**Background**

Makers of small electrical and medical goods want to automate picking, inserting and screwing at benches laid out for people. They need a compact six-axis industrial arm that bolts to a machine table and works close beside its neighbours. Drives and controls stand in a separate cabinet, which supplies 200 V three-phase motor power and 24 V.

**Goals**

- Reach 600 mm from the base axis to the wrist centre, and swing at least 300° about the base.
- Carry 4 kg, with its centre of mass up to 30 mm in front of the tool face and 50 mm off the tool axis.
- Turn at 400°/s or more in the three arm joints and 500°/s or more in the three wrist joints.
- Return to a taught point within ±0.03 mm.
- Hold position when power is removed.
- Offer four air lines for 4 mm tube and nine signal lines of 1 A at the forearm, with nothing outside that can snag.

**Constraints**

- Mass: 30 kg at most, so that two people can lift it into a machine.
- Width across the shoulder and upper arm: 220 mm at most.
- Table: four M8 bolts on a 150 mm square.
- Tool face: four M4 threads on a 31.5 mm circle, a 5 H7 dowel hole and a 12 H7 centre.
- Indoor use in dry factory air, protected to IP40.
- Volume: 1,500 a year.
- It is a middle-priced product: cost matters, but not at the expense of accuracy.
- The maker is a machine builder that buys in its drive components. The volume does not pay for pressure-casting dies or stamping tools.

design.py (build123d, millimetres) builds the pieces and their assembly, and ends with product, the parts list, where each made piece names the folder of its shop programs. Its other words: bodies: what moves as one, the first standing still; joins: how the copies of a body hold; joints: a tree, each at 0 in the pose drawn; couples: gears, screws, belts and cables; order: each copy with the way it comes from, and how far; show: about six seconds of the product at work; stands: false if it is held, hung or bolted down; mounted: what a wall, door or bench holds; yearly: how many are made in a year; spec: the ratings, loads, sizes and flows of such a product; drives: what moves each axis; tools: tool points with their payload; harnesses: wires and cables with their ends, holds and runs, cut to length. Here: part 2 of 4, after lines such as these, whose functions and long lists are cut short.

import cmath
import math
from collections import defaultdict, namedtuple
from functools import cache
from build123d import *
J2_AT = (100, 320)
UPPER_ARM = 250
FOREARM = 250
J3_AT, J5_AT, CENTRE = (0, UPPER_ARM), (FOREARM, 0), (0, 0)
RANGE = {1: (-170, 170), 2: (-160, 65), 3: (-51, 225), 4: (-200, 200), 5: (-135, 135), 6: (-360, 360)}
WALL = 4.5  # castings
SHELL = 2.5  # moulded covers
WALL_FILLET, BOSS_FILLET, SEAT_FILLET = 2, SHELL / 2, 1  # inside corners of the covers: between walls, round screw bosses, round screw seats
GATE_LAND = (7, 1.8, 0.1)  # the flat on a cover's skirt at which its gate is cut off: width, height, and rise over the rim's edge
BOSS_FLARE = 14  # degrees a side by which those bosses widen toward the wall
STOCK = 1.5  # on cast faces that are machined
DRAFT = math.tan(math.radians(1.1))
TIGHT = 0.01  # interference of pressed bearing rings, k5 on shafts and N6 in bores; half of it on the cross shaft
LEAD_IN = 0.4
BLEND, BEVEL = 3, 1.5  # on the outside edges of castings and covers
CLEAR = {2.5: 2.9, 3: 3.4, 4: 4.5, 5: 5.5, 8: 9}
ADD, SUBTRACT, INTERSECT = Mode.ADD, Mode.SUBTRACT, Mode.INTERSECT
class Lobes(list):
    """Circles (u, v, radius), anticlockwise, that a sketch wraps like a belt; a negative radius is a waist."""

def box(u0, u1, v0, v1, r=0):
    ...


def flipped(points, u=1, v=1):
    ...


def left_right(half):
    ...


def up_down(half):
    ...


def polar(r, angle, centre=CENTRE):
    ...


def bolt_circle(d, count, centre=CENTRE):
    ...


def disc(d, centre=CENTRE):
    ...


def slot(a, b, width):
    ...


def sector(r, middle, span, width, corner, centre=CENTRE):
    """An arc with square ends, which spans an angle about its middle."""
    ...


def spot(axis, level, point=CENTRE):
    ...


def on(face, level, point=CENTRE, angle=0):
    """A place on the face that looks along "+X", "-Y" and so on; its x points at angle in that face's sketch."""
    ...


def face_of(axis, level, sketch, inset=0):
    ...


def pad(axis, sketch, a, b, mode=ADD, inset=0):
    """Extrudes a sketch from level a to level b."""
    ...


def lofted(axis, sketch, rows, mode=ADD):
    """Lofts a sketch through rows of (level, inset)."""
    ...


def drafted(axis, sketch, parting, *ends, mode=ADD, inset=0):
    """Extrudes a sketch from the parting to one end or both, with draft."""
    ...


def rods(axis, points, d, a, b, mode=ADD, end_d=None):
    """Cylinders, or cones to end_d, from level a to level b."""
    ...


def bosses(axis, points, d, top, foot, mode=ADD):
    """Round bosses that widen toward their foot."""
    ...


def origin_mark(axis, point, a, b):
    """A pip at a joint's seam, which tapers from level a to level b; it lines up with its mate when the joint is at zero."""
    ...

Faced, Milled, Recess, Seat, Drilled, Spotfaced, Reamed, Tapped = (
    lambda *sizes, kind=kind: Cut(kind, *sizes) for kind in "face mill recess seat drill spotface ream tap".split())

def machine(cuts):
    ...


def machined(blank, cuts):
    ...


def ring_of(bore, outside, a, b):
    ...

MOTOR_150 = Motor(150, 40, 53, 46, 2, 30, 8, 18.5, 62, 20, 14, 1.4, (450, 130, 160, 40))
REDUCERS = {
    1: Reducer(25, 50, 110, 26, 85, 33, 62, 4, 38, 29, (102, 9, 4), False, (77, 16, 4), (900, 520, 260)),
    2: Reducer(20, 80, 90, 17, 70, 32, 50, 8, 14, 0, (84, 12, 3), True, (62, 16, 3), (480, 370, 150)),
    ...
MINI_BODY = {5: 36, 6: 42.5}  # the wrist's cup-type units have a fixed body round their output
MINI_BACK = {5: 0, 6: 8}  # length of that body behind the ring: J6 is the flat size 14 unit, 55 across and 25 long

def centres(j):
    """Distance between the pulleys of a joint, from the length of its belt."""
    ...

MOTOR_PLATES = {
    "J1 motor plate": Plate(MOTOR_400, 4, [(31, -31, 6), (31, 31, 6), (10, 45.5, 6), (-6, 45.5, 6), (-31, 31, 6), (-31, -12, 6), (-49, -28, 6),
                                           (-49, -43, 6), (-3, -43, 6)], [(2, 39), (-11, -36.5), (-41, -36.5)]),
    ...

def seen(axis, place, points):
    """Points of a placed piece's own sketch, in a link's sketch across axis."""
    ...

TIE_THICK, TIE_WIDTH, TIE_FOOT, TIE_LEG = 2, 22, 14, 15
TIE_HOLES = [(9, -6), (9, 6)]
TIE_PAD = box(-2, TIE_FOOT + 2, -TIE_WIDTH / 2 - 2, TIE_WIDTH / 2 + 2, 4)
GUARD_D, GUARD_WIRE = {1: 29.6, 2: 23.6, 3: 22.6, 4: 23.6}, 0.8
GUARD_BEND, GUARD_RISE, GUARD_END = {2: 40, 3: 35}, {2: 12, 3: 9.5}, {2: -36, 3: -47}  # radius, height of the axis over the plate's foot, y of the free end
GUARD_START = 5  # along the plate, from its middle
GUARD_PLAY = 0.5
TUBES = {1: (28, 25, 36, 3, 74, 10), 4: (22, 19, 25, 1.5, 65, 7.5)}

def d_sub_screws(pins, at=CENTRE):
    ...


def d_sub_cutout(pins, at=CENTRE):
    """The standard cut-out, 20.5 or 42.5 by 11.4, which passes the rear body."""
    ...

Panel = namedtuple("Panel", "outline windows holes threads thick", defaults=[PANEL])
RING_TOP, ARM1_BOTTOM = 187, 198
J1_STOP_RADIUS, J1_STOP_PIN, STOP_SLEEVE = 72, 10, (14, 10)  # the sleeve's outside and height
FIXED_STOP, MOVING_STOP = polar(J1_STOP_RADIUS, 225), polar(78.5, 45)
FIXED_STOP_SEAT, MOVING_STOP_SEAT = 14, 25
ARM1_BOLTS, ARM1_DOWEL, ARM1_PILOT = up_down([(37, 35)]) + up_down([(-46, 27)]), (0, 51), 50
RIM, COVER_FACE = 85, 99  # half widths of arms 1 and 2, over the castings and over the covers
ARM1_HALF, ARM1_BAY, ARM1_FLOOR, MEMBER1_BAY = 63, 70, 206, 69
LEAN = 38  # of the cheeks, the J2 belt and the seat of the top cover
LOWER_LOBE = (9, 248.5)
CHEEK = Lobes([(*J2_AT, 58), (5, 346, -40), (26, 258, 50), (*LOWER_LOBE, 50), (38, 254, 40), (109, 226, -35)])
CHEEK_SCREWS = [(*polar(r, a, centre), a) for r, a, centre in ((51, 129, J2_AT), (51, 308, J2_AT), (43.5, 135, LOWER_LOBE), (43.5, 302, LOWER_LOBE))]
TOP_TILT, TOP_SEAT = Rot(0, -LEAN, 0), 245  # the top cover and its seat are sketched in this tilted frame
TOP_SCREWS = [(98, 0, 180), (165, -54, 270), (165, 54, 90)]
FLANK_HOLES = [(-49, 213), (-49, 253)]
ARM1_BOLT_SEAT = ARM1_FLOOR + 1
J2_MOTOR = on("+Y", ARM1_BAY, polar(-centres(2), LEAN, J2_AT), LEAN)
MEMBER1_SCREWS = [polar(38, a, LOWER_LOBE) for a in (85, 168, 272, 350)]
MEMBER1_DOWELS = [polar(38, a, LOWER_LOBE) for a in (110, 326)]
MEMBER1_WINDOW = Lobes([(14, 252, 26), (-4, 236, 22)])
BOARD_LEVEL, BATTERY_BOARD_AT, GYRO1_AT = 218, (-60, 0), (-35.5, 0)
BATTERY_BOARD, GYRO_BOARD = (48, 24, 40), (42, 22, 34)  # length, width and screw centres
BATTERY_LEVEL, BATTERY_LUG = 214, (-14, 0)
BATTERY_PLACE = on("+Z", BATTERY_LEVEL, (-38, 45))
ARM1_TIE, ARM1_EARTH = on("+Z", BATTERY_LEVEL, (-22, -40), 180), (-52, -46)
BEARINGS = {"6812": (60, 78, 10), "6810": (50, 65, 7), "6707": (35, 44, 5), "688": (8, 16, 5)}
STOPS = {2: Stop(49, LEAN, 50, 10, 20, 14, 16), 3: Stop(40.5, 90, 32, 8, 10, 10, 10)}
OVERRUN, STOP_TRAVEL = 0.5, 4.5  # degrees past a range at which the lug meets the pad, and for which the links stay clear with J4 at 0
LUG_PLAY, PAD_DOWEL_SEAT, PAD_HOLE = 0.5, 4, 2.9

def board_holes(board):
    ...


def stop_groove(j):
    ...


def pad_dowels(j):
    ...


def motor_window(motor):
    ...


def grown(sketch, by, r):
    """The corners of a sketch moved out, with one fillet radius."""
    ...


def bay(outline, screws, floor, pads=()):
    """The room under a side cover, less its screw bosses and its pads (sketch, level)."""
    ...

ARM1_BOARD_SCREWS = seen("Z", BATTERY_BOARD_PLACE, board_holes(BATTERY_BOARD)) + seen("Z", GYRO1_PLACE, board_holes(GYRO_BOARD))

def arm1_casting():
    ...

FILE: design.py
ARM1_CUTS = [
    Faced("right flank", "-Y", -ARM1_HALF - 3, -ARM1_HALF, box(-70, 70, 192, 308)),
    Tapped("side member screws", "-Y", -ARM1_HALF, 12 - ARM1_HALF, MEMBER1_SCREWS, 5),
    Reamed("side member dowels", "-Y", -ARM1_HALF, 7 - ARM1_HALF, MEMBER1_DOWELS, 5),
    Tapped("right flank threads", "-Y", -ARM1_HALF, 5 - ARM1_HALF, FLANK_HOLES, 4),
    Faced("seat of the J2 reducer", "-Y", ARM1_HALF - 2, ARM1_HALF, disc(114, J2_AT)),
    Faced("rim of the belt bay", "+Y", RIM + 3, RIM, box(-45, 162, 195, 382)),
    Recess("seat of the reducer screws", "+Y", ARM1_BAY + 1, ARM1_BAY, [J2_AT], 76),
    Spotfaced("seats of the reducer screws", "+Y", RIM, ARM1_BAY, bolt_circle(*REDUCERS[2].fixed[:2], J2_AT), 6.5),
    Milled("seat of the motor plate", "+Y", RIM, ARM1_BAY, seen("Y", J2_MOTOR, grown(MOTOR_PLATES["J2 motor plate"].outline, 1.2, 7))),
    Seat("pilot of the J2 reducer", "+Y", ARM1_BAY, ARM1_HALF - 1, [J2_AT], REDUCERS[2].nose),
    Drilled("reducer screws", "+Y", ARM1_BAY, ARM1_HALF - 1, bolt_circle(*REDUCERS[2].fixed[:2], J2_AT), CLEAR[3]),
    Tapped("motor plate screws", "+Y", ARM1_BAY, ARM1_BAY - 13, seen("Y", J2_MOTOR, MOTOR_PLATES["J2 motor plate"].slots), 4),
    Tapped("cover screws", "+Y", RIM, RIM - 8, CHEEK_SCREWS, 4),
    Tapped("left flank threads", "+Y", ARM1_HALF, ARM1_HALF - 6, FLANK_HOLES, 4),
    Faced("underside", "-Z", ARM1_BOTTOM - 3, ARM1_BOTTOM, box(-85, 70, -68, 68)),
    Seat("pilot of the J1 plate", "-Z", ARM1_BOTTOM, ARM1_FLOOR + 1, [CENTRE], ARM1_PILOT),
    Drilled("bolt holes", "-Z", ARM1_BOTTOM, ARM1_BOLT_SEAT + 2, ARM1_BOLTS, CLEAR[8]),
    Reamed("dowel hole", "-Z", ARM1_BOTTOM, ARM1_FLOOR + 1, [ARM1_DOWEL], 5),
    Reamed("moving stop", "-Z", ARM1_BOTTOM, ARM1_BOTTOM + MOVING_STOP_SEAT, [MOVING_STOP], J1_STOP_PIN),
    Spotfaced("seats of the bolts", "+Z", ARM1_BOLT_SEAT + 2, ARM1_BOLT_SEAT, ARM1_BOLTS, 18),
    Spotfaced("seats of the boards", "+Z", BOARD_LEVEL + 2, BOARD_LEVEL, ARM1_BOARD_SCREWS, 9),
    Spotfaced("seat of the earth ring", "+Z", BATTERY_LEVEL + 2, BATTERY_LEVEL, [ARM1_EARTH], 11),
    Tapped("board screws", "+Z", BOARD_LEVEL, BOARD_LEVEL - 6, ARM1_BOARD_SCREWS, 3),
    Tapped("battery screw", "+Z", BATTERY_LEVEL, BATTERY_LEVEL - 6, seen("Z", BATTERY_PLACE, [BATTERY_LUG]), 3),
    Tapped("cable plate and earth screws", "+Z", BATTERY_LEVEL, BATTERY_LEVEL - 8, seen("Z", ARM1_TIE, TIE_HOLES) + [ARM1_EARTH], 4),
]
TOP_SEAT_CUTS = [
    Faced("seat of the top cover", "+Z", TOP_SEAT + 2, TOP_SEAT, box(80, 185, -70, 70)),
    Tapped("top cover screws", "+Z", TOP_SEAT, TOP_SEAT - 7, TOP_SCREWS, 4),
]


def make_arm1():
    tilted = machined(TOP_TILT.inverse() * arm1_casting(), TOP_SEAT_CUTS)
    return machined(TOP_TILT * tilted, ARM1_CUTS)


# The side members are drawn as if on the left, and mirrored.
HUB_HALF, LEG_INSIDE, LEG_BAY, ARM3_BOSS = 61, 68, 74, 66
MEMBER1_TIE_LEVEL, MEMBER2_TIE_LEVEL = 71.5, 74.5
MEMBER1_TIE = on("-Y", -MEMBER1_TIE_LEVEL, polar(GUARD_D[2] / 2, LEAN - 90, polar(-66, LEAN, J2_AT)), LEAN - 90)
JOINT_AT = {2: J2_AT, 3: J3_AT}
LUG_ROOT = {2: -ARM1_HALF, 3: -LEG_INSIDE}
LUG_TIP = {j: STOPS[j].depth - LUG_PLAY - half for j, half in ((2, HUB_HALF), (3, ARM3_BOSS))}


def stop_lug(j):
    return sector(*STOPS[j][:4], 0.5, JOINT_AT[j])


def lug_rib(j):
    """It backs the stop lug inside the bay, from one screw boss to the other"""
    stop = STOPS[j]
    return sector(stop.radius + 1.5, stop.angle, 180, stop.width - 1, 1, JOINT_AT[j]), RIM - 2


def cast_lug(j):
    drafted("Y", stop_lug(j), LUG_ROOT[j], LUG_TIP[j] + STOCK, inset=-STOCK)


def finish_lug(j):
    pad("Y", stop_lug(j), LUG_ROOT[j], LUG_TIP[j] + 2 * STOCK, SUBTRACT, -2 * STOCK)
    pad("Y", stop_lug(j), LUG_ROOT[j], LUG_TIP[j])


def guard_axis(j):
    start = ((MEMBER1_TIE if j == 2 else MEMBER2_TIE) * Pos(-GUARD_D[j] / 2, GUARD_START, GUARD_RISE[j])).position
    with BuildLine(mode=Mode.PRIVATE) as path:
        FilletPolyline(start, spot("Y", start.Y, JOINT_AT[j]), spot("Y", GUARD_END[j], JOINT_AT[j]), radius=GUARD_BEND[j])
    return path.wire()


def along_guard(j, *diameters, mode=ADD):
    """Sweeps a disc, or a ring with a bore, along a bent guard."""
    path = guard_axis(j)
    outside, *bore = (Wire.make_circle(d / 2, Plane(path @ 0, z_dir=path % 0)) for d in diameters)
    sweep(Face(outside, bore), path, mode=mode)


def journal(at, bearing, face, root, floor):
    """The hollow journal of a side member as cast: its bearing ends at face, and it stands on root."""
    bore, _, width = BEARINGS[bearing]
    tip = face - width - STOCK
    bosses("Y", [at], bore + 2 * STOCK, tip, root + 1)
    bosses("Y", [at], bore + 7, face - STOCK, root + 1)
    rods("Y", [at], bore - 9, tip, floor + 1, SUBTRACT, bore - 7)
    rods("Y", [at], bore - 9, floor - 4, floor + 0.5, SUBTRACT, bore)


def journal_profile(bearing, face, root):
    """Diameter, from y and to y of the finished journal and its shoulder, on the right side."""
    bore, _, width = BEARINGS[bearing]
    return [(bore + TIGHT, width - face, -face), (bore + 4, -face, -root)]


def finish_journal(at, steps, around):
    """Takes the stock off a journal and off the face round it."""
    (d, tip, face), (shoulder, _, root) = steps
    profile = [(0, tip + 3), (around / 2, tip + 3), (around / 2, root), (shoulder / 2, root), (shoulder / 2, face), (d / 2, face),
               (d / 2, tip - LEAD_IN), (d / 2 - LEAD_IN, tip), (0, tip)]
    add(on("+Y", 0, at) * Solid.revolve(face_of("Y", 0, profile), 360, Axis.Z), mode=SUBTRACT)


@cache
def member1_casting():
    with BuildPart() as casting:
        drafted("Y", CHEEK, ARM1_HALF - STOCK, RIM + STOCK)
        origin_mark("Y", polar(57.3, 0, J2_AT), ARM1_HALF - STOCK, ARM1_HALF + 7)
        add(bay(CHEEK, CHEEK_SCREWS, MEMBER1_BAY + 1, [(seen("Y", MEMBER1_TIE, TIE_PAD), MEMBER1_TIE_LEVEL), lug_rib(2)]), mode=SUBTRACT)
        journal(J2_AT, "6812", HUB_HALF, ARM1_HALF, MEMBER1_BAY + 1)
        drafted("Y", MEMBER1_WINDOW, MEMBER1_BAY + 2, 55, mode=SUBTRACT)
        mirror(about=Plane.XZ, mode=Mode.REPLACE)
        cast_lug(2)
        along_guard(2, GUARD_D[2] + 2 * GUARD_PLAY, mode=SUBTRACT)
    return casting.part


MEMBER1_JOURNAL = (J2_AT, journal_profile("6812", HUB_HALF, ARM1_HALF), 340)
MEMBER1_CUTS = [
    Faced("rim of the cable bay", "-Y", -RIM - 3, -RIM, box(-45, 162, 195, 382)),
    Spotfaced("seats of the screws", "-Y", -MEMBER1_BAY - 2, -MEMBER1_BAY, MEMBER1_SCREWS, 10),
    Tapped("cover screws", "-Y", -RIM, 8 - RIM, CHEEK_SCREWS, 4),
    Tapped("cable plate screws", "-Y", -MEMBER1_TIE_LEVEL, 12 - MEMBER1_TIE_LEVEL, seen("Y", MEMBER1_TIE, TIE_HOLES), 4),
    Drilled("screw holes", "+Y", -ARM1_HALF, -MEMBER1_BAY - 1, MEMBER1_SCREWS, CLEAR[5]),
    Reamed("dowel holes", "+Y", -ARM1_HALF, -MEMBER1_BAY - 2, MEMBER1_DOWELS, 5),
]


def make_member1():
    with BuildPart() as member:
        add(member1_casting())
        finish_journal(*MEMBER1_JOURNAL)
        finish_lug(2)
        machine(MEMBER1_CUTS)
    return member.part


def screw_pocket(axis, screw, d, floor, top, flare=0, corner=0):
    """A pocket round a cover's screw (u, v, angle), open toward angle and widening toward the top."""
    (u, v, angle), length = screw, 25
    plan = Lobes([(u, v, d / 2), (*polar(length, angle, (u, v)), d / 2 + length * math.sin(math.radians(flare)))])
    with BuildPart() as pocket:
        lofted(axis, plan, [(floor, 0), (top, -2 * DRAFT * abs(top - floor))])
        if corner:
            fillet(pocket.faces().sort_by(Axis((0, 0, 0), spot(axis, top - floor)))[0].edges(), corner)
    return pocket.part


def creases(room, outward):
    """The edges at which the faces of a cover's room meet at an angle, but for those of its open side."""
    normals = defaultdict(list)
    for face in room.faces().sort_by(Axis((0, 0, 0), outward))[1:]:
        for edge in face.edges():
            normals[edge].append(face.normal_at(edge @ 0.5))
    return [edge for edge, (one, *other) in normals.items() if other and one.get_angle(other[0]) > 10]


def cover_room(skin, axis, screws, d, rim, top, rounded):
    outward = spot(axis, top - rim)
    with BuildPart() as room:
        add(skin)
        if rounded:
            fillet(creases(room.part, outward), WALL_FILLET)
        add([screw_pocket(axis, screw, d, rim, top, flare=BOSS_FLARE * rounded) for screw in screws], mode=SUBTRACT)
        if rounded:
            fillet(creases(room.part, outward), BOSS_FILLET)
    return room.part


def gate_land(axis, gate, rim, up):
    """The flat for a gate (u, v, angle) that meets the rim's edge at u, v and looks toward angle."""
    (*edge, angle), (width, height, rise) = gate, GATE_LAND
    corners = [polar(side * width / 2, angle + 90, polar(out, angle, edge)) for out, side in ((rise, -1), (rise, 1), (-height, 1), (-height, -1))]
    with BuildPart() as land:
        pad(axis, corners, rim, rim + up * height)
    return land.part


def cover_of(skin, wall, axis, rim, top, screws, thread, seat, gate=None, rounded=True):
    """A moulded cover: skin(0) less skin(wall), with a sunk seat for each screw."""
    pocket, up = 3 * thread - 1, math.copysign(1, top - rim)
    with BuildPart() as cover:
        add(skin(0))
        add(cover_room(skin(wall), axis, screws, pocket + 2 * wall - 1, rim - 3 * up, top + up, rounded), mode=SUBTRACT)
        add([screw_pocket(axis, screw, pocket, rim + seat * up, top + up, corner=SEAT_FILLET * rounded) for screw in screws], mode=SUBTRACT)
        rods(axis, screws, CLEAR[thread], rim, top, SUBTRACT)
        if gate:
            add(gate_land(axis, gate, rim, up))
    return cover.part


SIDE_SEAT, COVER_SEAT = 3.5, 2.5  # thickness under the screw heads
CHEEK_GATE, LEG_GATE = (*polar(49.6, 270, LOWER_LOBE), 270), (0, 61, 270)  # the side covers are gated at their lowest points


def side_rows(wall):
    """A side cover from its rim to its face: a short skirt, a broad chamfer and, on the outside, a soft edge."""
    edge = [(COVER_FACE - wall, 8.6)] if wall else [(COVER_FACE - 1.5, 6.3), (COVER_FACE - 0.4, 7.5), (COVER_FACE, 9.3)]
    return [(RIM - wall, 0.4 + 0.9 * wall), (RIM + 2, 0.6 + wall), *edge]


def cheek_skin(wall):
    with BuildPart() as skin:
        lofted("Y", CHEEK, side_rows(wall))
    return skin.part


@cache
def make_arm1_left_cover():
    return cover_of(cheek_skin, SHELL, "Y", RIM, COVER_FACE, CHEEK_SCREWS, 4, SIDE_SEAT, CHEEK_GATE)


def make_arm1_right_cover():
    with BuildPart() as cover:
        mirror(make_arm1_left_cover(), Plane.XZ)
    return cover.part


TOP_COVER_PLAN = [(-81, 0), *flipped(up_down([(-80.4, 29, 12), (-61, ARM1_HALF, 6), (20, ARM1_HALF)]), v=-1)]
TOP_COVER_ROOF = [(-95, 230), (20, 230), (20, 313.5), (-34, 297, 25), (-62, 284, 12), (-95, 253)]
TOP_COVER_FRONT = 175
TOP_GATE = (TOP_COVER_FRONT, 0, 0)


def top_hump(wall):
    with BuildPart() as hump:
        pad("Z", TOP_COVER_PLAN, 235, 320, inset=wall)
        pad("Y", TOP_COVER_ROOF, -70, 70, INTERSECT, wall)
        roof = [face for face in hump.faces() if face.normal_at().Z > 0.5]
        walls = [edge for face in hump.faces() if face not in roof for edge in face.edges()]
        fillet([edge for face in roof for edge in face.edges() if edge in walls], BLEND - wall)
    return TOP_TILT.inverse() * hump.part


def top_skin(wall):
    with BuildPart() as skin:
        lofted("Z", box(70, TOP_COVER_FRONT, 0.1 - ARM1_HALF, ARM1_HALF - 0.1, 3), [(TOP_SEAT - wall, 0.9 * wall), (TOP_SEAT + 25, wall + 2.5)])
        add(top_hump(wall), mode=INTERSECT)
    return skin.part


def make_top_cover():
    return cover_of(top_skin, SHELL, "Z", TOP_SEAT, TOP_SEAT + 22, TOP_SCREWS, 4, COVER_SEAT, TOP_GATE, rounded=False)


# ---------------------------------------------------------------- Arm 2

LEG_EDGE = [(14, 115, 35), (446, 190, -400)]
LEG = Lobes([(0, 100.6, 40), (13, 98, 35), *LEG_EDGE, (*J3_AT, 48), *flipped(LEG_EDGE, u=-1)[::-1], (-13, 98, 35)])
HUB = Lobes([(0, 0, 58), (249, 106, -200), *LEG[2:-1], (-68.5, 66, -20)])
CROTCH = 130
ARM2_FRONT = [(-HUB_HALF - 2.5, -70), (RIM + 2.5, -70), (RIM + 2.5, 310), (LEG_INSIDE - 2.2, 310),
              (LEG_INSIDE - 2.2, 190, 60), (62, 142, 20), (40, CROTCH, 30), (-40, CROTCH, 30), (-HUB_HALF - 2.5, 143)]
# The forearm rolls in a scoop at each end of the J3 range.
# Each has its radius, the x at which it leaves the crotch, its angle from upright and the wall under it.
SCOOP_RADIUS = 69.5
FRONT_SCOOP_WALL = 3.5  # leaves room for the corner of the J3 motor
HUMP_RELIEF = (50, 5, 60, FRONT_SCOOP_WALL)  # breaks the front scoop's upper edge
SCOOPS = [(SCOOP_RADIUS, 8.5, 39, FRONT_SCOOP_WALL), HUMP_RELIEF, (SCOOP_RADIUS, -13, -40, WALL)]
SCOOP_RUN_OUT = (30, 12, 4)  # in the legs: its start beyond the crotch, its length, and what comes off the radius
MEMBER2_PARTING = SCOOP_RADIUS + 0.5  # behind the scoops, so that they draw
LEG_SCREWS = [(side * 42, z, 90 - side * 90) for side in (1, -1) for z in (CROTCH, UPPER_ARM)]
J3_MOTOR = on("+Y", LEG_BAY, (0, UPPER_ARM - centres(3)), 90)
MEMBER2_SCREWS, MEMBER2_DOWELS = left_right([(27, 81), (29, 108)]), left_right([(35, 94)])
MEMBER2_WINDOW = box(-18, 18, 74, 122, 10)
MEMBER2_TIE = on("-Y", -MEMBER2_TIE_LEVEL, (GUARD_D[3] / 2, 172))
STRAP_RELIEF = box(-8, 8, 172, 184, 3)  # the guard's tie passes under it here
ARM2_EARTH, ARM2_EARTH_LEVEL = (30, 143), 78
FRONT_THREAD, REAR_THREADS = (79, 106), [(79, 144), (79, 222)]
J2_LIMIT_HOLES = left_right([(41, 63)])
TIE_BAR_X, TIE_BAR = 10.5, [(-25, 65), (-43, 77)]  # a bridge cast on the hub's front wall; the harness is tied along its slope
WEB = 6  # under the output screws of J2 and J3
J2_OUTPUT, J3_OUTPUT = ARM1_HALF - REDUCERS[2].length, LEG_INSIDE - REDUCERS[3].length


def scoop(with_wall=False):
    start, length, taper = SCOOP_RUN_OUT
    for radius, x, angle, wall in SCOOPS:
        r = radius + wall if with_wall else radius
        profile = [(0, -200), (r, -200), (r, start), (r - taper, start + length), (0, start + length)]
        with Locations(Pos(x, 0, CROTCH) * Rot(0, -angle, 0) * Pos(math.copysign(radius, x), 0, 0) * Rot(0, 0, 180 * (x < 0))):
            add(Solid.revolve(face_of("Y", 0, profile), 360, Axis.Z), mode=SUBTRACT)


def forearm_relief(grow=0):
    """Where the forearm's lower edges dip into the crotch when J3 is folded down into its stop."""
    with BuildPart() as room:
        pad("X", left_right([(49, -47), (57, -37), (57, -15)]), 80, 180, inset=-grow)
    return Pos(0, 0, UPPER_ARM) * Rot(0, STOP_TRAVEL - RANGE[3][0], 0) * room.part


def thread_boss(side, thread):
    """The pad in a leg's bay that keeps a thread in its front or rear wall blind"""
    return slot((side * 42, thread[1]), (side * 50, thread[1]), 9), RIM - 1


def groove_metal(j, half):
    """Keeps a link's room off its stop groove, and off the abutment between the groove's ends."""
    stop, side = STOPS[j], STOPS[j].width / 2 + LUG_PLAY + WALL
    add(on("+Y", -half) * ring_of(2 * (stop.radius - side), 2 * (stop.radius + side), 0, stop.depth + PAD_DOWEL_SEAT + 3), mode=SUBTRACT)


def reducer_well(j, face, output, grow):
    """The stepped well that a link has round its reducer, grow larger all round."""
    unit = REDUCERS[j]
    with BuildPart() as well:
        rods("Y", [CENTRE], unit.ring + 3 + 2 * grow, output + unit.length - unit.thick - 2 - grow, face)
        rods("Y", [CENTRE], unit.output + 2 * grow, output - grow * (WEB + 1) / WALL, face)
    return well.part


def joint_cuts(j, half, output, bearing):
    """Seats of the reducer on the left and of the far bearing on the right, in the link that the joint turns."""
    unit, (_, outside, width) = REDUCERS[j], BEARINGS[bearing]
    step, floor = output + unit.length - unit.thick - 2, STOPS[j].depth - half
    return [
        Seat("seat of the far bearing", "-Y", -half, width + 1 - half, [CENTRE], outside),
        Recess("way to the output screws", "-Y", width + 1 - half, 16 - half, [CENTRE], unit.driven[0] + 7),
        Recess("seat of the output screws", "-Y", output - WEB - 2, output - WEB, [CENTRE], unit.driven[0] + 6.5),
        Milled("stop groove", "-Y", -half, floor, stop_groove(j)),
        Reamed("dowels of the stop pads", "-Y", floor, floor + PAD_DOWEL_SEAT, pad_dowels(j), 3),
        Recess("room for the reducer", "+Y", half, step, [CENTRE], unit.ring + 3),
        Seat("pilot of the reducer", "+Y", step, output, [CENTRE], unit.output),
        Drilled("output screws", "+Y", output, output - WEB - 1, bolt_circle(*unit.driven[:2]), CLEAR[3]),
    ]


@cache
def arm2_room():
    with BuildPart() as room:
        pad("Y", HUB, 9 - HUB_HALF, HUB_HALF - 5, inset=WALL)
        pad("Y", box(-42, 42, 68, 124, 26), 0, LEG_BAY - 8)
        pad("Z", box(-70, 70, -70, 90), CROTCH - 5, 310, SUBTRACT)
        scoop(with_wall=True)
        add(forearm_relief(WALL), mode=SUBTRACT)
        add(reducer_well(2, HUB_HALF, J2_OUTPUT, WALL), mode=SUBTRACT)
        rods("Y", [CENTRE], 89, -HUB_HALF, 15 - HUB_HALF, SUBTRACT)
        groove_metal(2, HUB_HALF)
        rods("Y", J2_LIMIT_HOLES, 16, 39, HUB_HALF, SUBTRACT)
        rods("X", TIE_BAR, 8, TIE_BAR_X - 3, 60, SUBTRACT)
        pad("X", slot(*TIE_BAR, 8), TIE_BAR_X - 3, TIE_BAR_X + 3, SUBTRACT)
        rods("Y", [CENTRE], REDUCERS[2].driven[0] + 4, -70, 0)
        pad("Y", MEMBER2_WINDOW, -70, -50)
        pad("Y", seen("Y", J3_MOTOR, motor_window(MOTOR_150)), 50, LEG_BAY + 2)
        add(bay(LEG, LEG_SCREWS, LEG_BAY + 1, [thread_boss(1, FRONT_THREAD)]))
    return room.part


@cache
def arm2_casting():
    with BuildPart() as casting:
        pad("Y", HUB, -HUB_HALF - 3, HUB_HALF + 2)
        chamfer([edge for face in casting.faces().filter_by(Axis.Y) for edge in face.edges()], BEVEL + 3)
        pad("Y", LEG, -70, 4 - HUB_HALF)
        pad("Z", [(-70, -80), (70, -80), (70, HUB_HALF - 70 * DRAFT), (0, HUB_HALF), (-70, HUB_HALF - 70 * DRAFT)], -70, 160, INTERSECT)
        pad("Y", LEG, HUB_HALF - 4, RIM + 4)
        drafted("X", ARM2_FRONT, 0, -60, 60, mode=INTERSECT)
        origin_mark("Y", (57.3, 0), -HUB_HALF - 1, 7 - HUB_HALF)
        scoop()
        add(forearm_relief(), mode=SUBTRACT)
        add(reducer_well(2, HUB_HALF + 1, J2_OUTPUT, -STOCK), mode=SUBTRACT)
        add(arm2_room(), mode=SUBTRACT)
    return casting.part


ARM2_CUTS = [
    Faced("right face of the hub", "-Y", -HUB_HALF - 3, -HUB_HALF, box(-60, 60, -60, 148)),
    Faced("inside of the leg", "-Y", LEG_INSIDE - 3, LEG_INSIDE, box(-50, 50, 185, 300)),
    Faced("rim of the belt bay", "+Y", RIM + 3, RIM, box(-52, 52, 58, 300)),
    *joint_cuts(2, HUB_HALF, J2_OUTPUT, "6812"),
    Tapped("side member screws", "-Y", -HUB_HALF, 11 - HUB_HALF, MEMBER2_SCREWS, 5),
    Reamed("side member dowels", "-Y", -HUB_HALF, 6 - HUB_HALF, MEMBER2_DOWELS, 5),
    Recess("floor under the pulley", "+Y", LEG_BAY + 1, LEG_BAY, [J3_AT], 64),
    Spotfaced("seats of the reducer screws", "+Y", RIM, LEG_BAY, bolt_circle(*REDUCERS[3].fixed[:2], J3_AT), 6.5),
    Milled("seat of the motor plate", "+Y", RIM, LEG_BAY, seen("Y", J3_MOTOR, grown(MOTOR_PLATES["J3 motor plate"].outline, 1.5, 7))),
    Seat("pilot of the J3 reducer", "+Y", LEG_BAY, LEG_INSIDE - 1, [J3_AT], REDUCERS[3].nose),
    Drilled("reducer screws", "+Y", LEG_BAY, LEG_INSIDE - 1, bolt_circle(*REDUCERS[3].fixed[:2], J3_AT), CLEAR[3]),
    Tapped("motor plate screws", "+Y", LEG_BAY, LEG_BAY - 13, seen("Y", J3_MOTOR, MOTOR_PLATES["J3 motor plate"].slots), 4),
    Tapped("cover screws", "+Y", RIM, RIM - 8, LEG_SCREWS, 4),
    Tapped("threads for range stops", "+Y", HUB_HALF, 45, J2_LIMIT_HOLES, 8),
    Tapped("front thread", "+X", 49, 42, [FRONT_THREAD], 4),
]


def make_arm2():
    return machined(arm2_casting(), ARM2_CUTS)


@cache
def member2_casting():
    with BuildPart() as casting:
        drafted("Y", LEG, MEMBER2_PARTING, HUB_HALF - STOCK, RIM + STOCK)
        for end in (LEG_INSIDE, LEG_INSIDE + 7):
            origin_mark("Y", polar(47.3, 0, J3_AT), MEMBER2_PARTING, end)
        pad("X", [(50, 143), (HUB_HALF - 2, 143), (HUB_HALF + 2.5, 156, 15), (LEG_INSIDE, 198), (LEG_INSIDE, 310), (50, 310)], -60, 60, SUBTRACT)
        scoop()
        pads = [(seen("Y", MEMBER2_TIE, TIE_PAD), MEMBER2_TIE_LEVEL), thread_boss(1, FRONT_THREAD), *[thread_boss(-1, p) for p in REAR_THREADS],
                (disc(11, ARM2_EARTH), ARM2_EARTH_LEVEL + 1), lug_rib(3)]
        add(bay(LEG, LEG_SCREWS, LEG_BAY - 0.5, pads), mode=SUBTRACT)
        journal(J3_AT, "6810", ARM3_BOSS, LEG_INSIDE, LEG_BAY - 0.5)
        drafted("Y", MEMBER2_WINDOW, LEG_BAY, 55, mode=SUBTRACT)
        drafted("Y", STRAP_RELIEF, LEG_BAY, LEG_BAY - 3, mode=SUBTRACT)
        mirror(about=Plane.XZ, mode=Mode.REPLACE)
        cast_lug(3)
        along_guard(3, GUARD_D[3] + 2 * GUARD_PLAY, mode=SUBTRACT)
    return casting.part


MEMBER2_SEAT = LEG_BAY - 2
MEMBER2_JOURNAL = (J3_AT, journal_profile("6810", ARM3_BOSS, LEG_INSIDE), 66)
MEMBER2_CUTS = [
    Faced("rim of the cable bay", "-Y", -RIM - 3, -RIM, box(-52, 52, 58, 300)),
    Spotfaced("seats of the screws", "-Y", -LEG_BAY, -MEMBER2_SEAT, MEMBER2_SCREWS, 10),
    Tapped("cover screws", "-Y", -RIM, 8 - RIM, LEG_SCREWS, 4),
    Tapped("cable plate screws", "-Y", -MEMBER2_TIE_LEVEL, 12 - MEMBER2_TIE_LEVEL, seen("Y", MEMBER2_TIE, TIE_HOLES), 4),
    Spotfaced("seat of the earth ring", "-Y", -ARM2_EARTH_LEVEL - 2, -ARM2_EARTH_LEVEL, [ARM2_EARTH], 12),
    Tapped("earth screw", "-Y", -ARM2_EARTH_LEVEL, 7 - ARM2_EARTH_LEVEL, [ARM2_EARTH], 4),
    Faced("joint face", "+Y", 3 - HUB_HALF, -HUB_HALF, box(-52, 52, 58, 155)),
    Drilled("screw holes", "+Y", -HUB_HALF, -LEG_BAY, MEMBER2_SCREWS, CLEAR[5]),
    Reamed("dowel holes", "+Y", -HUB_HALF, -HUB_HALF - 7, MEMBER2_DOWELS, 5),
    Tapped("front thread", "+X", 49, 42, flipped([FRONT_THREAD], u=-1), 4),
    Tapped("rear thread", "-X", -49, -41.5, flipped(REAR_THREADS, u=-1), 4),
]


def make_member2():
    with BuildPart() as member:
        add(member2_casting())
        finish_journal(*MEMBER2_JOURNAL)
        finish_lug(3)
        machine(MEMBER2_CUTS)
    return member.part


def leg_skin(wall):
    with BuildPart() as skin:
        lofted("Y", LEG, side_rows(wall))
        pad("X", [(70, 40), (110, 40), (110, 230), (COVER_FACE - 1.5, 280, 60), (87, 308), (70, 308)], -60, 60, INTERSECT, wall)
    return skin.part


def make_arm2_cover():
    return cover_of(leg_skin, SHELL, "Y", RIM, COVER_FACE, LEG_SCREWS, 4, SIDE_SEAT, LEG_GATE)


# ---------------------------------------------------------------- Arm 3

ARM3_REAR, ARM3_FRONT, ARM3_TOP, BELLY, HEAD_BACK = -55, 61, 62, -74.5, -87
ARM3_SECTION = [*left_right([(42, BELLY - STOCK, 3), (44, -47, 5), (55, -38, 6), (58, -22, 20), (58, 28, 20), (55, 50, 10), (27, ARM3_TOP - 0.6, 25)])]
ARM3_SECTION.insert(7, (0, ARM3_TOP))
ARM3_SIDE = [(-70, -90), (10, -90), (70, -41), (70, 41), (18, 70), (-70, 70)]
ARM3_BOSS_D = 95

HEAD_SCREWS = [(48, 43, 40), (-48, 43, 140), (34, -67, 315), (-34, -67, 225)]
HEAD_SIDE = [(-45, -92), (-45, 87), (HEAD_BACK, 19, 8), (HEAD_BACK, -23, 8), (-75, -58, 8)]
HEAD_PLAN, HEAD_BLEND = up_down([(-45, 92), (-100, 31)]), 7
HEAD_INSIDE = [(*p[:2], max(p[2], 6) if p[2:] else 100) for p in ARM3_SECTION]  # its lower corners and its ridge are rounder inside
TOP_PAD = [(-12.2, 0), (-11.8, -18, 5), (23.8, -18, 5), (24.2, 0), (23.8, 18, 5), (-11.8, 18, 5)]
TOP_PAD_HOLES = up_down([(-6.5, 12.5), (18.5, 12.5)])
ORIGIN_MARK = (3, 53)  # width and top of the two ribs that line up when J4 is at zero
LAMP_AT, LAMP_SEAT = (-27, -16), 60.5
LAMP_DEPTH = 12
J3_LIMIT_HOLES = [(40, 39), (51, 24), (53, -21)]
BELLY_COVER, BELLY_SCREWS = box(-52, 22, -39, 39, 6), up_down([(-36, 32), (6, 32)])
BELLY_GATE = (BELLY_COVER[0][0], 0, 180)
J4_SEAT, J4_WALL, J4_LUGS = 38, 31, 13
J4_MOTOR = on("+X", J4_LUGS - MOTOR_PLATES["J4 motor plate"].thick, (0, -centres(4)), 90)
J4_PLATE_SCREWS = seen("X", J4_MOTOR, MOTOR_PLATES["J4 motor plate"].slots)
GYRO3_LEVEL = -46
GYRO3_PLACE = on("-X", GYRO3_LEVEL, (8, 40), 180)
GYRO3_SCREWS = seen("X", GYRO3_PLACE, board_holes(GYRO_BOARD))
ARM3_TIE, ARM3_EARTH = on("+X", ARM3_REAR - TIE_THICK, (-25, 11), 90), (-45, -24)


@cache
def arm3_room():
    with BuildPart() as room:
        pad("X", ARM3_SECTION, ARM3_REAR - 5, J4_WALL, inset=WALL)
        pad("Y", ARM3_SIDE, -60, 60, INTERSECT, WALL + 0.5)
        pad("Z", box(-70, 70, -60, 60), -90, BELLY + WALL, SUBTRACT)
        add(reducer_well(3, ARM3_BOSS, J3_OUTPUT, WALL), mode=SUBTRACT)
        groove_metal(3, ARM3_BOSS)
        rods("Z", TOP_PAD_HOLES, 9, ARM3_TOP - 10.5, ARM3_TOP, SUBTRACT)
        for y, z, angle in [*HEAD_SCREWS, (*ARM3_EARTH, 180)]:
            pad("X", slot((y, z), polar(15, angle, (y, z)), 11), ARM3_REAR - 5, ARM3_REAR + 12, SUBTRACT)
        for y, z in J4_PLATE_SCREWS:
            pad("X", slot((y, z), (2 * y, z), 13), J4_LUGS - 1, J4_WALL, SUBTRACT)
        for y, z in GYRO3_SCREWS:
            pad("X", slot((y, z), (y, 70), 7), GYRO3_LEVEL, GYRO3_LEVEL + 8, SUBTRACT)
        pad("X", seen("X", ARM3_TIE, box(4.5, 14, -10.5, 35, 2)), ARM3_REAR - 5, ARM3_REAR + 8, SUBTRACT)
        rods("Z", [LAMP_AT], 18, LAMP_SEAT - LAMP_DEPTH, ARM3_TOP, SUBTRACT)
        rods("Y", [CENTRE], REDUCERS[3].driven[0] + 4, -70, 0)
        pad("Z", box(-42, 14, -25, 25, 8), -80, -60)
        rods("X", [CENTRE], REDUCERS[4].nose - 1, 0, 70)
        rods("X", [CENTRE], REDUCERS[4].ring - 2 * STOCK, J4_SEAT + STOCK, 70)
    return room.part


@cache
def top_pad():
    """The pad for the user's equipment as cast; its top falls away from the parting."""
    with BuildPart() as boss:
        pad("Z", TOP_PAD, ARM3_TOP - 2, ARM3_TOP + 4)
        drafted("Y", box(-14, 26, ARM3_TOP - 4, ARM3_TOP + 3), 0, -20, 20, mode=INTERSECT)
    return boss.part


def arm3_casting():
    with BuildPart() as casting:
        pad("X", ARM3_SECTION, ARM3_REAR - STOCK, ARM3_FRONT + STOCK)
        drafted("Y", ARM3_SIDE, 0, -60, 60, mode=INTERSECT)
        slope = max(casting.faces(), key=lambda face: face.normal_at().dot(Vector(1, 0, 1)))
        fillet([edge for edge in slope.edges() if abs(edge.center().Y) > 1 and edge.bounding_box().min.X < ARM3_FRONT + STOCK - 0.1], BLEND)
        for side in (1, -1):
            rods("Y", [CENTRE], ARM3_BOSS_D, side * (ARM3_BOSS + STOCK), side * 40, end_d=ARM3_BOSS_D + 5)
        bosses("Y", J3_LIMIT_HOLES, 12, ARM3_BOSS + 1, 45)
        origin_mark("Y", (ARM3_BOSS_D / 2 + 0.8, 0), 10 - ARM3_BOSS, -ARM3_BOSS - 1)
        add(top_pad())
        drafted("Y", box(ARM3_FRONT - 15, ARM3_FRONT - 1, 45, ORIGIN_MARK[1], 1.5), 0, -ORIGIN_MARK[0] / 2, ORIGIN_MARK[0] / 2)
        add(reducer_well(3, ARM3_BOSS + 2, J3_OUTPUT, -STOCK), mode=SUBTRACT)
        add(arm3_room(), mode=SUBTRACT)
    return casting.part


ARM3_CUTS = [
    Faced("rear face", "-X", ARM3_REAR - 3, ARM3_REAR, box(-60, 60, -78, 64)),
    Spotfaced("seats of the motor plate", "-X", J4_LUGS - 2, J4_LUGS, J4_PLATE_SCREWS, 18),
    Tapped("motor plate screws", "-X", J4_LUGS, J4_LUGS + 13, J4_PLATE_SCREWS, 4),
    Tapped("head cover and earth screws", "-X", ARM3_REAR, ARM3_REAR + 8, HEAD_SCREWS + [ARM3_EARTH], 4),
    Tapped("cable plate screws", "-X", ARM3_REAR, ARM3_REAR + 10, seen("X", ARM3_TIE, TIE_HOLES), 4),
    Tapped("gyro board screws", "-X", GYRO3_LEVEL, GYRO3_LEVEL + 9.5, GYRO3_SCREWS, 3),
    Faced("front face", "+X", ARM3_FRONT + 3, ARM3_FRONT, box(-60, 60, -52, 50)),
    Seat("seat of the J4 reducer", "+X", ARM3_FRONT, J4_SEAT, [CENTRE], REDUCERS[4].ring),
    Recess("room for the input cover", "+X", J4_SEAT, J4_WALL - 1, [CENTRE], REDUCERS[4].nose + 2),
    Tapped("reducer screws", "+X", J4_SEAT, J4_SEAT - 8, bolt_circle(*REDUCERS[4].fixed[:2]), 3),
    Faced("right boss", "-Y", -ARM3_BOSS - 3, -ARM3_BOSS, box(-50, 52, -50, 50)),
    Faced("left boss", "+Y", ARM3_BOSS + 3, ARM3_BOSS, box(-50, 62, -50, 50)),
    *joint_cuts(3, ARM3_BOSS, J3_OUTPUT, "6810"),
    Tapped("threads for range stops", "+Y", ARM3_BOSS, ARM3_BOSS - 13, J3_LIMIT_HOLES, 6),
    Faced("top pad", "+Z", ARM3_TOP + 4, ARM3_TOP + 1.5, box(-14, 26, -20, 20)),
    Tapped("top pad threads", "+Z", ARM3_TOP + 1.5, ARM3_TOP - 6.5, TOP_PAD_HOLES, 4),
    Spotfaced("seat of the lamp", "+Z", ARM3_TOP + 1, LAMP_SEAT, [LAMP_AT], 18),
    Tapped("lamp thread", "+Z", LAMP_SEAT, LAMP_SEAT - LAMP_DEPTH - 2, [LAMP_AT], 12),
    Faced("belly", "-Z", BELLY - 3, BELLY, box(-58, 32, -45, 45)),
    Tapped("belly cover screws", "-Z", BELLY, BELLY + 6.5, BELLY_SCREWS, 3),
]


def make_arm3():
    return machined(arm3_casting(), ARM3_CUTS)


def head_facets(wall):
    """The back of the head cover; its two side facets are blended into the others."""
    with BuildPart() as back:
        pad("Y", HEAD_SIDE, -100, 100, inset=wall)
        pad("Z", HEAD_PLAN, -100, 100, INTERSECT, wall)
        sides = [face for face in back.faces() if abs(face.normal_at().Y) > 0.5]
        fillet([edge for face in sides for edge in face.edges() if edge.center().X < ARM3_REAR], HEAD_BLEND - wall)
    return back.part


def head_skin(wall):
    with BuildPart() as skin:
        drafted("X", HEAD_INSIDE if wall else ARM3_SECTION, ARM3_REAR + wall, HEAD_BACK - 1, inset=wall)
        add(head_facets(wall), mode=INTERSECT)
    return skin.part


def make_head_cover():
    return cover_of(head_skin, SHELL, "X", ARM3_REAR, HEAD_BACK, HEAD_SCREWS, 4, COVER_SEAT)


def make_belly_cover():
    with BuildPart() as cover:
        lofted("Z", BELLY_COVER, [(BELLY, 0), (BELLY - COVER_SEAT, 1)])
        rods("Z", BELLY_SCREWS, CLEAR[3], BELLY, BELLY - COVER_SEAT, SUBTRACT)
        add(gate_land("Z", BELLY_GATE, BELLY, -1))
    return cover.part


# ---------------------------------------------------------------- Arm 4 and the wrist fork

ARM4_REAR, WRIST_JOINT, ARM4_HALF, ARM4_TOP, FOREARM_COVER_FACE = 63, 175, 44, 46, 53
ARM4_INSIDE, J4_WEB, WRIST_MOTOR_FACE = 41.5, 77, 31
J4_OUTPUT = J4_SEAT + REDUCERS[4].length
CORNER_ROWS = [(58, 72), (66, 81), (90, 81), (120, 90), (141, 96), (190, 96)]  # x, and |y| + |z| on the four long chamfers
ARM4_SIDE = up_down([(190, 50), (72, 50), (ARM4_REAR + 1, ARM4_TOP - 1, 6), (58, 37)])  # rounds off the rear edges
HUMP_FACE, USER_THICK = 100, 6  # the user plate is thick enough to take an M5 fitting from each side
HUMP_SECTION = [(39, 30), (37.5, 57.5, 6), (20, 65, 20), (0, 65.5), (-20, 65, 20), (-37.5, 57.5, 6), (-39, 30)]
HUMP_SIDE = [(ARM4_REAR + 1, 20), (HUMP_FACE + 2, 20), (HUMP_FACE + 0.7, 80), (89, 80), (ARM4_REAR + 1.5, ARM4_TOP + 2)]
USER_AIR, USER_PLATE_SOCKET, USER_PLATE_SCREWS = left_right([(20.3, 51.3), (29.8, 51.3)]), (0, 55.5), left_right([(18.6, 60)])
USER_BOSS = (7, 10.5)  # diameter and depth of the bosses that take the user plate's screws
USER_PANEL = Panel(left_right([(37, 46.7, 1), (36.8, 57, 5), (20, 64.5, 15)]), [d_sub_cutout(9, USER_PLATE_SOCKET)],
                   [(CLEAR[3], USER_PLATE_SCREWS)], [(3, d_sub_screws(9, USER_PLATE_SOCKET)), (5, USER_AIR)], USER_THICK)
WRIST_RADIUS, FORK_GAP, FORK_ROOT = 31, 31, 181
SCALLOP = ARM4_TOP - 1.2  # floor of the dish that the fork's gap runs out in
FORK_EDGE = [(242, -171, -140), (*J5_AT, WRIST_RADIUS), (242, 171, -140)]
FORK_SIDE = Lobes([(164, -25.6, 20), *FORK_EDGE, (164, 25.6, 20)])
FOREARM_EDGE = [(72, -29, 8), (86, -67, -30), (124, -15.4, 30), (164, -25.4, 20)]
FOREARM_COVER = Lobes([*FOREARM_EDGE, *FORK_EDGE, *flipped(FOREARM_EDGE, v=-1)[::-1]])
FOREARM_GATE = (ARM4_REAR + 1, 15, 180)
ARM4_COVER_SCREWS = [(69, 0, 180), (170, 41, 90), (170, -41, 270)]
FORK_COVER_SCREWS = [(FOREARM + 27.7, 0, 0), (FOREARM - 10, 28, 90), (FOREARM - 10, -28, 270)]
WRIST_BOLTS, WRIST_DOWELS = left_right([(23, -37.5), (23, 37.5)]), [(8, 37), (-8, -37)]
WRIST_MOTOR_RISE = 20.5  # J5 over the axis and J6 under it
WRIST_MOTOR_X = {j: FOREARM - math.sqrt(centres(j) ** 2 - WRIST_MOTOR_RISE ** 2) for j in (5, 6)}
J5_MOTOR = on("+Y", WRIST_MOTOR_FACE, (WRIST_MOTOR_X[5], WRIST_MOTOR_RISE))
J6_MOTOR = on("-Y", -WRIST_MOTOR_FACE, (WRIST_MOTOR_X[6], -WRIST_MOTOR_RISE))
ARM4_TIE = on("+X", J4_WEB, (0, -TUBES[4][1] / 2), 270)
ARM4_EARTH, ARM4_EARTH_LEVEL = (92, -27), -33


def long_chamfers(inset):
    loft([face_of("X", x, [(k, 0), (0, k), (-k, 0), (0, -k)], inset) for x, k in CORNER_ROWS], ruled=True, mode=INTERSECT)


def hump(inset):
    with BuildPart() as body:
        pad("X", HUMP_SECTION, 60, 120, inset=inset)
        pad("Y", HUMP_SIDE, -50, 50, INTERSECT, inset * 1.2)
        if not inset:
            slope = max(body.faces(), key=lambda face: face.normal_at().dot(Vector(-1, 0, 1)))
            fillet([edge for edge in slope.edges() if edge.center().Z > ARM4_TOP + 3], 4)
    return body.part


@cache
def arm4_room():
    with BuildPart() as room:
        pad("Y", box(J4_WEB + 1, WRIST_JOINT - 3.5, -ARM4_INSIDE, ARM4_INSIDE, 3), -50, 50)
        for side in (1, -1):
            pad("Y", box(150, 185, -37, 37), side * (WRIST_MOTOR_FACE + 1), side * 50)
        long_chamfers(3)
        add(hump(3.5) & Solid.make_box(60, 100, 60, Plane((J4_WEB - 4, -50, 33))))
        for y, z in USER_PLATE_SCREWS:
            pad("X", slot((y, z), (y, z + WALL), USER_BOSS[0]), HUMP_FACE - USER_BOSS[1], HUMP_FACE, SUBTRACT)
        pad("Y", slot(ARM4_EARTH, (ARM4_EARTH[0], -50), 9), ARM4_EARTH_LEVEL - 1, ARM4_EARTH_LEVEL + 10, SUBTRACT)
        for side in (1, -1):
            for ends in ((107.5, 118), (163, 175.5)):
                for top, level in ((48, WRIST_MOTOR_FACE - 1), (36, WRIST_MOTOR_FACE + 1)):
                    pad("Y", flipped(box(*ends, 26, top, 4), v=side), side * 19, side * level, SUBTRACT)
        for y, z in WRIST_BOLTS + WRIST_DOWELS:
            pad("X", slot((y, z), (y, 1.3 * z), 8), WRIST_JOINT - 8, WRIST_JOINT, SUBTRACT)
        for side in (1, -1):
            rods("Y", ARM4_COVER_SCREWS[1:], 7.5, side * (ARM4_HALF - 8), side * 50, SUBTRACT)
        rods("X", [CENTRE], 58, 150, 185)
    return room.part


@cache
def arm4_casting():
    with BuildPart() as casting:
        drafted("Z", box(ARM4_REAR - 2, WRIST_JOINT + 2, -ARM4_HALF - 2, ARM4_HALF + 2), 0, -ARM4_TOP, ARM4_TOP)
        long_chamfers(0)
        pad("Y", ARM4_SIDE, -50, 50, INTERSECT)
        add(hump(0))
        for side in (1, -1):
            rods("Z", [(190, 0)], 2 * FORK_GAP + 2, side * (ARM4_TOP + 0.2), side * SCALLOP, SUBTRACT, 50)
        drafted("Z", slot((ARM4_REAR + 3.5, 0), (ARM4_REAR + 10, 0), ORIGIN_MARK[0]), ARM4_TOP - 2, ORIGIN_MARK[1])
        add(arm4_room(), mode=SUBTRACT)
    return casting.part


ARM4_CUTS = [
    Faced("rear face", "-X", ARM4_REAR - 3, ARM4_REAR, box(-48, 48, -48, 48)),
    Seat("pilot of the J4 reducer", "-X", ARM4_REAR, J4_OUTPUT, [CENTRE], REDUCERS[4].output),
    Seat("seat of the cable tube", "-X", J4_OUTPUT, J4_WEB + 2, [CENTRE], TUBES[4][0]),
    Drilled("output screws", "-X", J4_OUTPUT, J4_WEB + 2, bolt_circle(*REDUCERS[4].driven[:2]), CLEAR[3]),
    Faced("wrist face", "+X", WRIST_JOINT + 3, WRIST_JOINT, box(-48, 48, -48, 48)),
    Recess("way to the output screws", "+X", WRIST_JOINT, WRIST_JOINT - 11, [CENTRE], 61),
    Recess("seat of the output screws", "+X", J4_WEB + 2, J4_WEB, [CENTRE], 60.5),
    Spotfaced("seat of the tube's collar", "+X", J4_WEB, J4_WEB - TUBES[4][3], [CENTRE], TUBES[4][2] + 1),
    Tapped("cable plate screws", "+X", J4_WEB, J4_OUTPUT - 1.5, seen("X", ARM4_TIE, TIE_HOLES), 4),
    Tapped("wrist bolts", "+X", WRIST_JOINT, WRIST_JOINT - 13.5, WRIST_BOLTS, 4),
    Reamed("wrist dowels", "+X", WRIST_JOINT, WRIST_JOINT - 5, WRIST_DOWELS, 3),
    Milled("seat of the user plate", "+X", HUMP_FACE + 2, HUMP_FACE, box(-49, 49, ARM4_TOP + 0.5, 76, 8.5)),
    Spotfaced("window of the user socket", "+X", HUMP_FACE, HUMP_FACE - 4, [(y, USER_PLATE_SOCKET[1]) for y in (-7, 7, 0)], 12),
    Drilled("hose barbs", "+X", HUMP_FACE, HUMP_FACE - 4, USER_AIR, 8.5),
    Tapped("user plate screws", "+X", HUMP_FACE, HUMP_FACE - 7, USER_PLATE_SCREWS, 3),
    Spotfaced("seat of the earth ring", "-Y", ARM4_EARTH_LEVEL - 2, ARM4_EARTH_LEVEL, [ARM4_EARTH], 10),
    Tapped("earth screw", "-Y", ARM4_EARTH_LEVEL, ARM4_EARTH_LEVEL + 7, [ARM4_EARTH], 4),
    *[cut for face, side, motor in (("+Y", 1, J5_MOTOR), ("-Y", -1, J6_MOTOR)) for cut in (
        Faced("rim", face, side * (ARM4_HALF + 3), side * ARM4_HALF, box(60, 178, -48, 48)),
        Milled("seat of the motor plate", face, side * (WRIST_MOTOR_FACE + 1), side * WRIST_MOTOR_FACE, flipped(box(103, 182, 8, 37, 3.2), v=side)),
        Tapped("motor plate screws", face, side * WRIST_MOTOR_FACE, side * 17.5, seen("Y", motor, MOTOR_PLATES["Wrist motor plate"].slots), 4),
        Tapped("cover screws", face, side * ARM4_HALF, side * (ARM4_HALF - 6.5), ARM4_COVER_SCREWS, 3))],
]


def make_arm4():
    return machined(arm4_casting(), ARM4_CUTS)


J5_SEAT, FORK_RIGHT_BAY = 39, 38
FORK_LEFT_BAY, J5_OUTPUT = J5_SEAT - REDUCERS[5].thick, J5_SEAT - REDUCERS[5].length
# The outer ring of the far bearing stands proud of the bay's floor, and a retainer with three ears clamps it to its shoulder
RING_PROUD, RETAINER_THICK, RETAINER_D, RETAINER_PCD, RETAINER_EAR, FAR_SHOULDER = 0.05, 1.5, 48, 51, 6, 41
RETAINER_SCREWS = bolt_circle(RETAINER_PCD, 3)
RETAINER = Lobes([lobe for ear, angle in zip(RETAINER_SCREWS, (60, 180, 300)) for lobe in (
    (*CENTRE, RETAINER_D / 2), (*polar(RETAINER_D / 2 + 0.5, angle - 8), -0.5), (*ear, RETAINER_EAR / 2), (*polar(RETAINER_D / 2 + 0.5, angle + 8), -0.5))])
FORK_RIGHT_FLOOR = RING_PROUD - FORK_RIGHT_BAY
FORK_BAY = Lobes([(165, -21, 15), (236, -165, -140), (*J5_AT, 24.5), (236, 165, -140), (165, 21, 15)])
FORK_TAB_HALF = 6  # the tab in the root of the gap
FORK_TAB = box(FORK_ROOT - 2, FORK_ROOT + 11, -FORK_TAB_HALF, FORK_TAB_HALF, 1.5)
FORK_PLAN = up_down([(FORK_ROOT, FORK_GAP, 14), (290, FORK_GAP), (290, ARM4_HALF + 2), (WRIST_JOINT - 2, ARM4_HALF + 2)])


@cache
def fork_casting():
    with BuildPart() as casting:
        drafted("Z", FORK_PLAN, 0, -50, 50)
        pad("Y", FORK_SIDE, -50, 50, INTERSECT)
        gap = [face for face in casting.faces() if abs(face.normal_at().Z) < 0.05 and face.center().X > WRIST_JOINT and abs(face.center().Y) < FORK_GAP + 2]
        outside = [edge for face in casting.faces() if face not in gap for edge in face.edges()]
        chamfer([edge for face in gap for edge in face.edges() if edge in outside], BEVEL)
        drafted("Z", FORK_TAB, 0, -FORK_TAB_HALF, FORK_TAB_HALF)
        drafted("Z", slot((FOREARM, FORK_GAP + 4), (FOREARM, ARM4_HALF - 2.5), ORIGIN_MARK[0]), WRIST_RADIUS - 1, WRIST_RADIUS + 1)
    return casting.part


FORK_CUTS = [
    Faced("left rim", "+Y", ARM4_HALF + 3, ARM4_HALF, box(170, 284, -48, 48)),
    Milled("J5 belt bay", "+Y", ARM4_HALF, FORK_LEFT_BAY, FORK_BAY),
    Seat("pilot of the J5 reducer", "+Y", FORK_LEFT_BAY, FORK_GAP - 1, [J5_AT], MINI_BODY[5]),
    Tapped("reducer screws", "+Y", FORK_LEFT_BAY, FORK_GAP - 1, bolt_circle(*REDUCERS[5].fixed[:2], J5_AT), 2.5),
    Tapped("left cover screws", "+Y", ARM4_HALF, ARM4_HALF - 6.5, FORK_COVER_SCREWS, 3),
    Faced("right rim", "-Y", -ARM4_HALF - 3, -ARM4_HALF, box(170, 284, -48, 48)),
    Milled("J6 belt bay", "-Y", -ARM4_HALF, FORK_RIGHT_FLOOR, FORK_BAY),
    Spotfaced("notches for the retainer's ears", "-Y", -ARM4_HALF, FORK_RIGHT_FLOOR, bolt_circle(RETAINER_PCD, 3, J5_AT), RETAINER_EAR + 1),
    Tapped("retainer screws", "-Y", FORK_RIGHT_FLOOR, 1 - FORK_GAP, bolt_circle(RETAINER_PCD, 3, J5_AT), 2.5),
    Seat("seat of the far bearing", "-Y", FORK_RIGHT_FLOOR, BEARINGS["6707"][2] - FORK_RIGHT_BAY, [J5_AT], BEARINGS["6707"][1] - TIGHT),
    Recess("way for the trunnion", "-Y", BEARINGS["6707"][2] - FORK_RIGHT_BAY, 1 - FORK_GAP, [J5_AT], FAR_SHOULDER),
    Tapped("right cover screws", "-Y", -ARM4_HALF, 6.5 - ARM4_HALF, FORK_COVER_SCREWS, 3),
    Faced("joint face", "-X", WRIST_JOINT - 3, WRIST_JOINT, box(-48, 48, -48, 48)),
    Drilled("wrist bolts", "-X", WRIST_JOINT, FORK_ROOT + 1, WRIST_BOLTS, CLEAR[4]),
    Reamed("dowel holes", "-X", WRIST_JOINT, FORK_ROOT + 1, WRIST_DOWELS, 3),
    Spotfaced("seats of the wrist bolts", "+X", FORK_ROOT + 12, FORK_ROOT - 1, WRIST_BOLTS, 8.5),
]


def make_wrist_fork():
    return machined(fork_casting(), FORK_CUTS)


def make_bearing_retainer():
    with BuildPart() as retainer:
        pad("Z", RETAINER, 0, RETAINER_THICK)
        rods("Z", [CENTRE], FAR_SHOULDER, 0, RETAINER_THICK, SUBTRACT)
        rods("Z", RETAINER_SCREWS, CLEAR[2.5], 0, RETAINER_THICK, SUBTRACT)
    return retainer.part


def forearm_skin(wall):
    edge = [(FOREARM_COVER_FACE - wall, 5.1)] if wall else [(FOREARM_COVER_FACE - 0.6, 3.6), (FOREARM_COVER_FACE, 5.4)]
    with BuildPart() as skin:
        lofted("Y", FOREARM_COVER, [(ARM4_HALF - wall, 0.9 * wall), (ARM4_HALF + 3 - 0.3 * wall, 0.3 + wall), *edge])
    return skin.part


def make_forearm_cover():
    return cover_of(forearm_skin, SHELL, "Y", ARM4_HALF, FOREARM_COVER_FACE, ARM4_COVER_SCREWS + FORK_COVER_SCREWS, 3, COVER_SEAT, FOREARM_GATE)


# ---------------------------------------------------------------- Arm 5 and the flange

ARM5_HALF, ARM5_NECK, HEAD_D, HEAD_FROM = 29.5, 22, 60, 32
ARM5_SIDE = Lobes([(0, 0, 26), *up_down([(HEAD_FROM - 6, -ARM5_NECK - 6, -6), (HEAD_FROM + 6, -ARM5_NECK - 6, 6)])])
BAND_RADIUS, BAND_HALF = 27, 10  # a raised band round the middle of the body, which runs out toward the neck
ARM5_BAND = Lobes([(0, 0, BAND_RADIUS), *ARM5_SIDE[1:]])
J6_SEAT, GEAR_ROOM, GEAR_BACK, J5_WEB = 42, 24, 21, 14.5
J6_OUTPUT = J6_SEAT + REDUCERS[6].length
TRUNNION_SCREWS = bolt_circle(29.5, 4)
GREASE_D, GREASE_SEAT, GREASE_TOP = 10, -18, -26
# At zero, the line on arm 5 meets the rib on the fork, and the dot on the head meets the one on the flange
ORIGIN_DOT = (2, 0.4)
# The flare behind the head is bevelled at its four corners, where it would run out to an edge
FLARE_BEVELS = [slot(polar(HEAD_D / 2 + 9.2, angle), polar(24, angle + turn, polar(HEAD_D / 2 + 9.2, angle)), 18)
                for angle, turn in ((72, -90), (108, 90), (252, -90), (288, 90))]
ARM5_CUTS = [
    *[Milled("bevel of the flare", "+X", HEAD_FROM, HEAD_FROM - 6, bevel) for bevel in FLARE_BEVELS],
    Seat("seat of the J6 reducer", "+X", J6_OUTPUT, J6_SEAT, [CENTRE], REDUCERS[6].ring),
    Recess("room for the reducer's body", "+X", J6_SEAT, J6_SEAT - MINI_BACK[6] - 0.3, [CENTRE], MINI_BODY[6] + 0.3),
    Recess("room for the J6 gear", "+X", J6_SEAT - MINI_BACK[6], 5, [CENTRE], GEAR_ROOM + 0.5),
    Tapped("reducer screws", "+X", J6_SEAT, J6_SEAT - 7, bolt_circle(*REDUCERS[6].fixed[:2]), 2.5),
    Recess("room for the J5 reducer", "+Y", ARM5_HALF, J5_OUTPUT + 1.5, [CENTRE], MINI_BODY[5] + 1.5),
    Seat("pilot of the J5 reducer", "+Y", J5_OUTPUT + 1.5, J5_OUTPUT, [CENTRE], REDUCERS[5].output),
    Drilled("output screws", "+Y", J5_OUTPUT, J5_WEB - 1, bolt_circle(*REDUCERS[5].driven[:2]), CLEAR[3]),
    Seat("gear room and pilot of the trunnion", "-Y", -ARM5_HALF, J5_WEB, [CENTRE], GEAR_ROOM),
    Tapped("trunnion screws", "-Y", -ARM5_HALF, 8.5 - ARM5_HALF, TRUNNION_SCREWS, 2.5),
    Drilled("grease way", "-X", -BAND_RADIUS, -10, [CENTRE], 7),
    Seat("seat of the grease plug", "-X", -BAND_RADIUS, GREASE_SEAT, [CENTRE], GREASE_D),
    Milled("J5 origin line", "+Z", BAND_RADIUS + 0.5, 25.5, slot((0, 4), (0, ARM5_HALF + 2), ORIGIN_MARK[0])),
    Drilled("J6 origin dot", "+Z", HEAD_D / 2, HEAD_D / 2 - ORIGIN_DOT[1], [(J6_OUTPUT - 2.5, 0)], ORIGIN_DOT[0]),
]


@cache
def arm5_blank():
    with BuildPart() as blank:
        pad("Y", ARM5_SIDE, -ARM5_HALF, ARM5_HALF)
        pad("Y", ARM5_BAND, -BAND_HALF, BAND_HALF)
        pad("X", box(-40, 40, -40, 40), HEAD_FROM, 60, SUBTRACT)
        rods("X", [CENTRE], HEAD_D, HEAD_FROM, J6_OUTPUT)
    return blank.part


def make_arm5():
    return machined(arm5_blank(), ARM5_CUTS)


# Trunnion and cross shaft lie on the J5 axis, with z counted to the right from the wrist centre
# One ring of each bearing is fast: the 688s are pressed on the shaft, and the 6707 is clamped in the fork. All three slide on or in the trunnion.
TRUNNION_COLLAR = FORK_RIGHT_BAY - BEARINGS["6707"][2] - 0.3  # short of the 6707, since the J5 reducer alone locates arm 5
CROSS_BEARINGS = (GEAR_BACK, FORK_RIGHT_BAY - BEARINGS["688"][2])
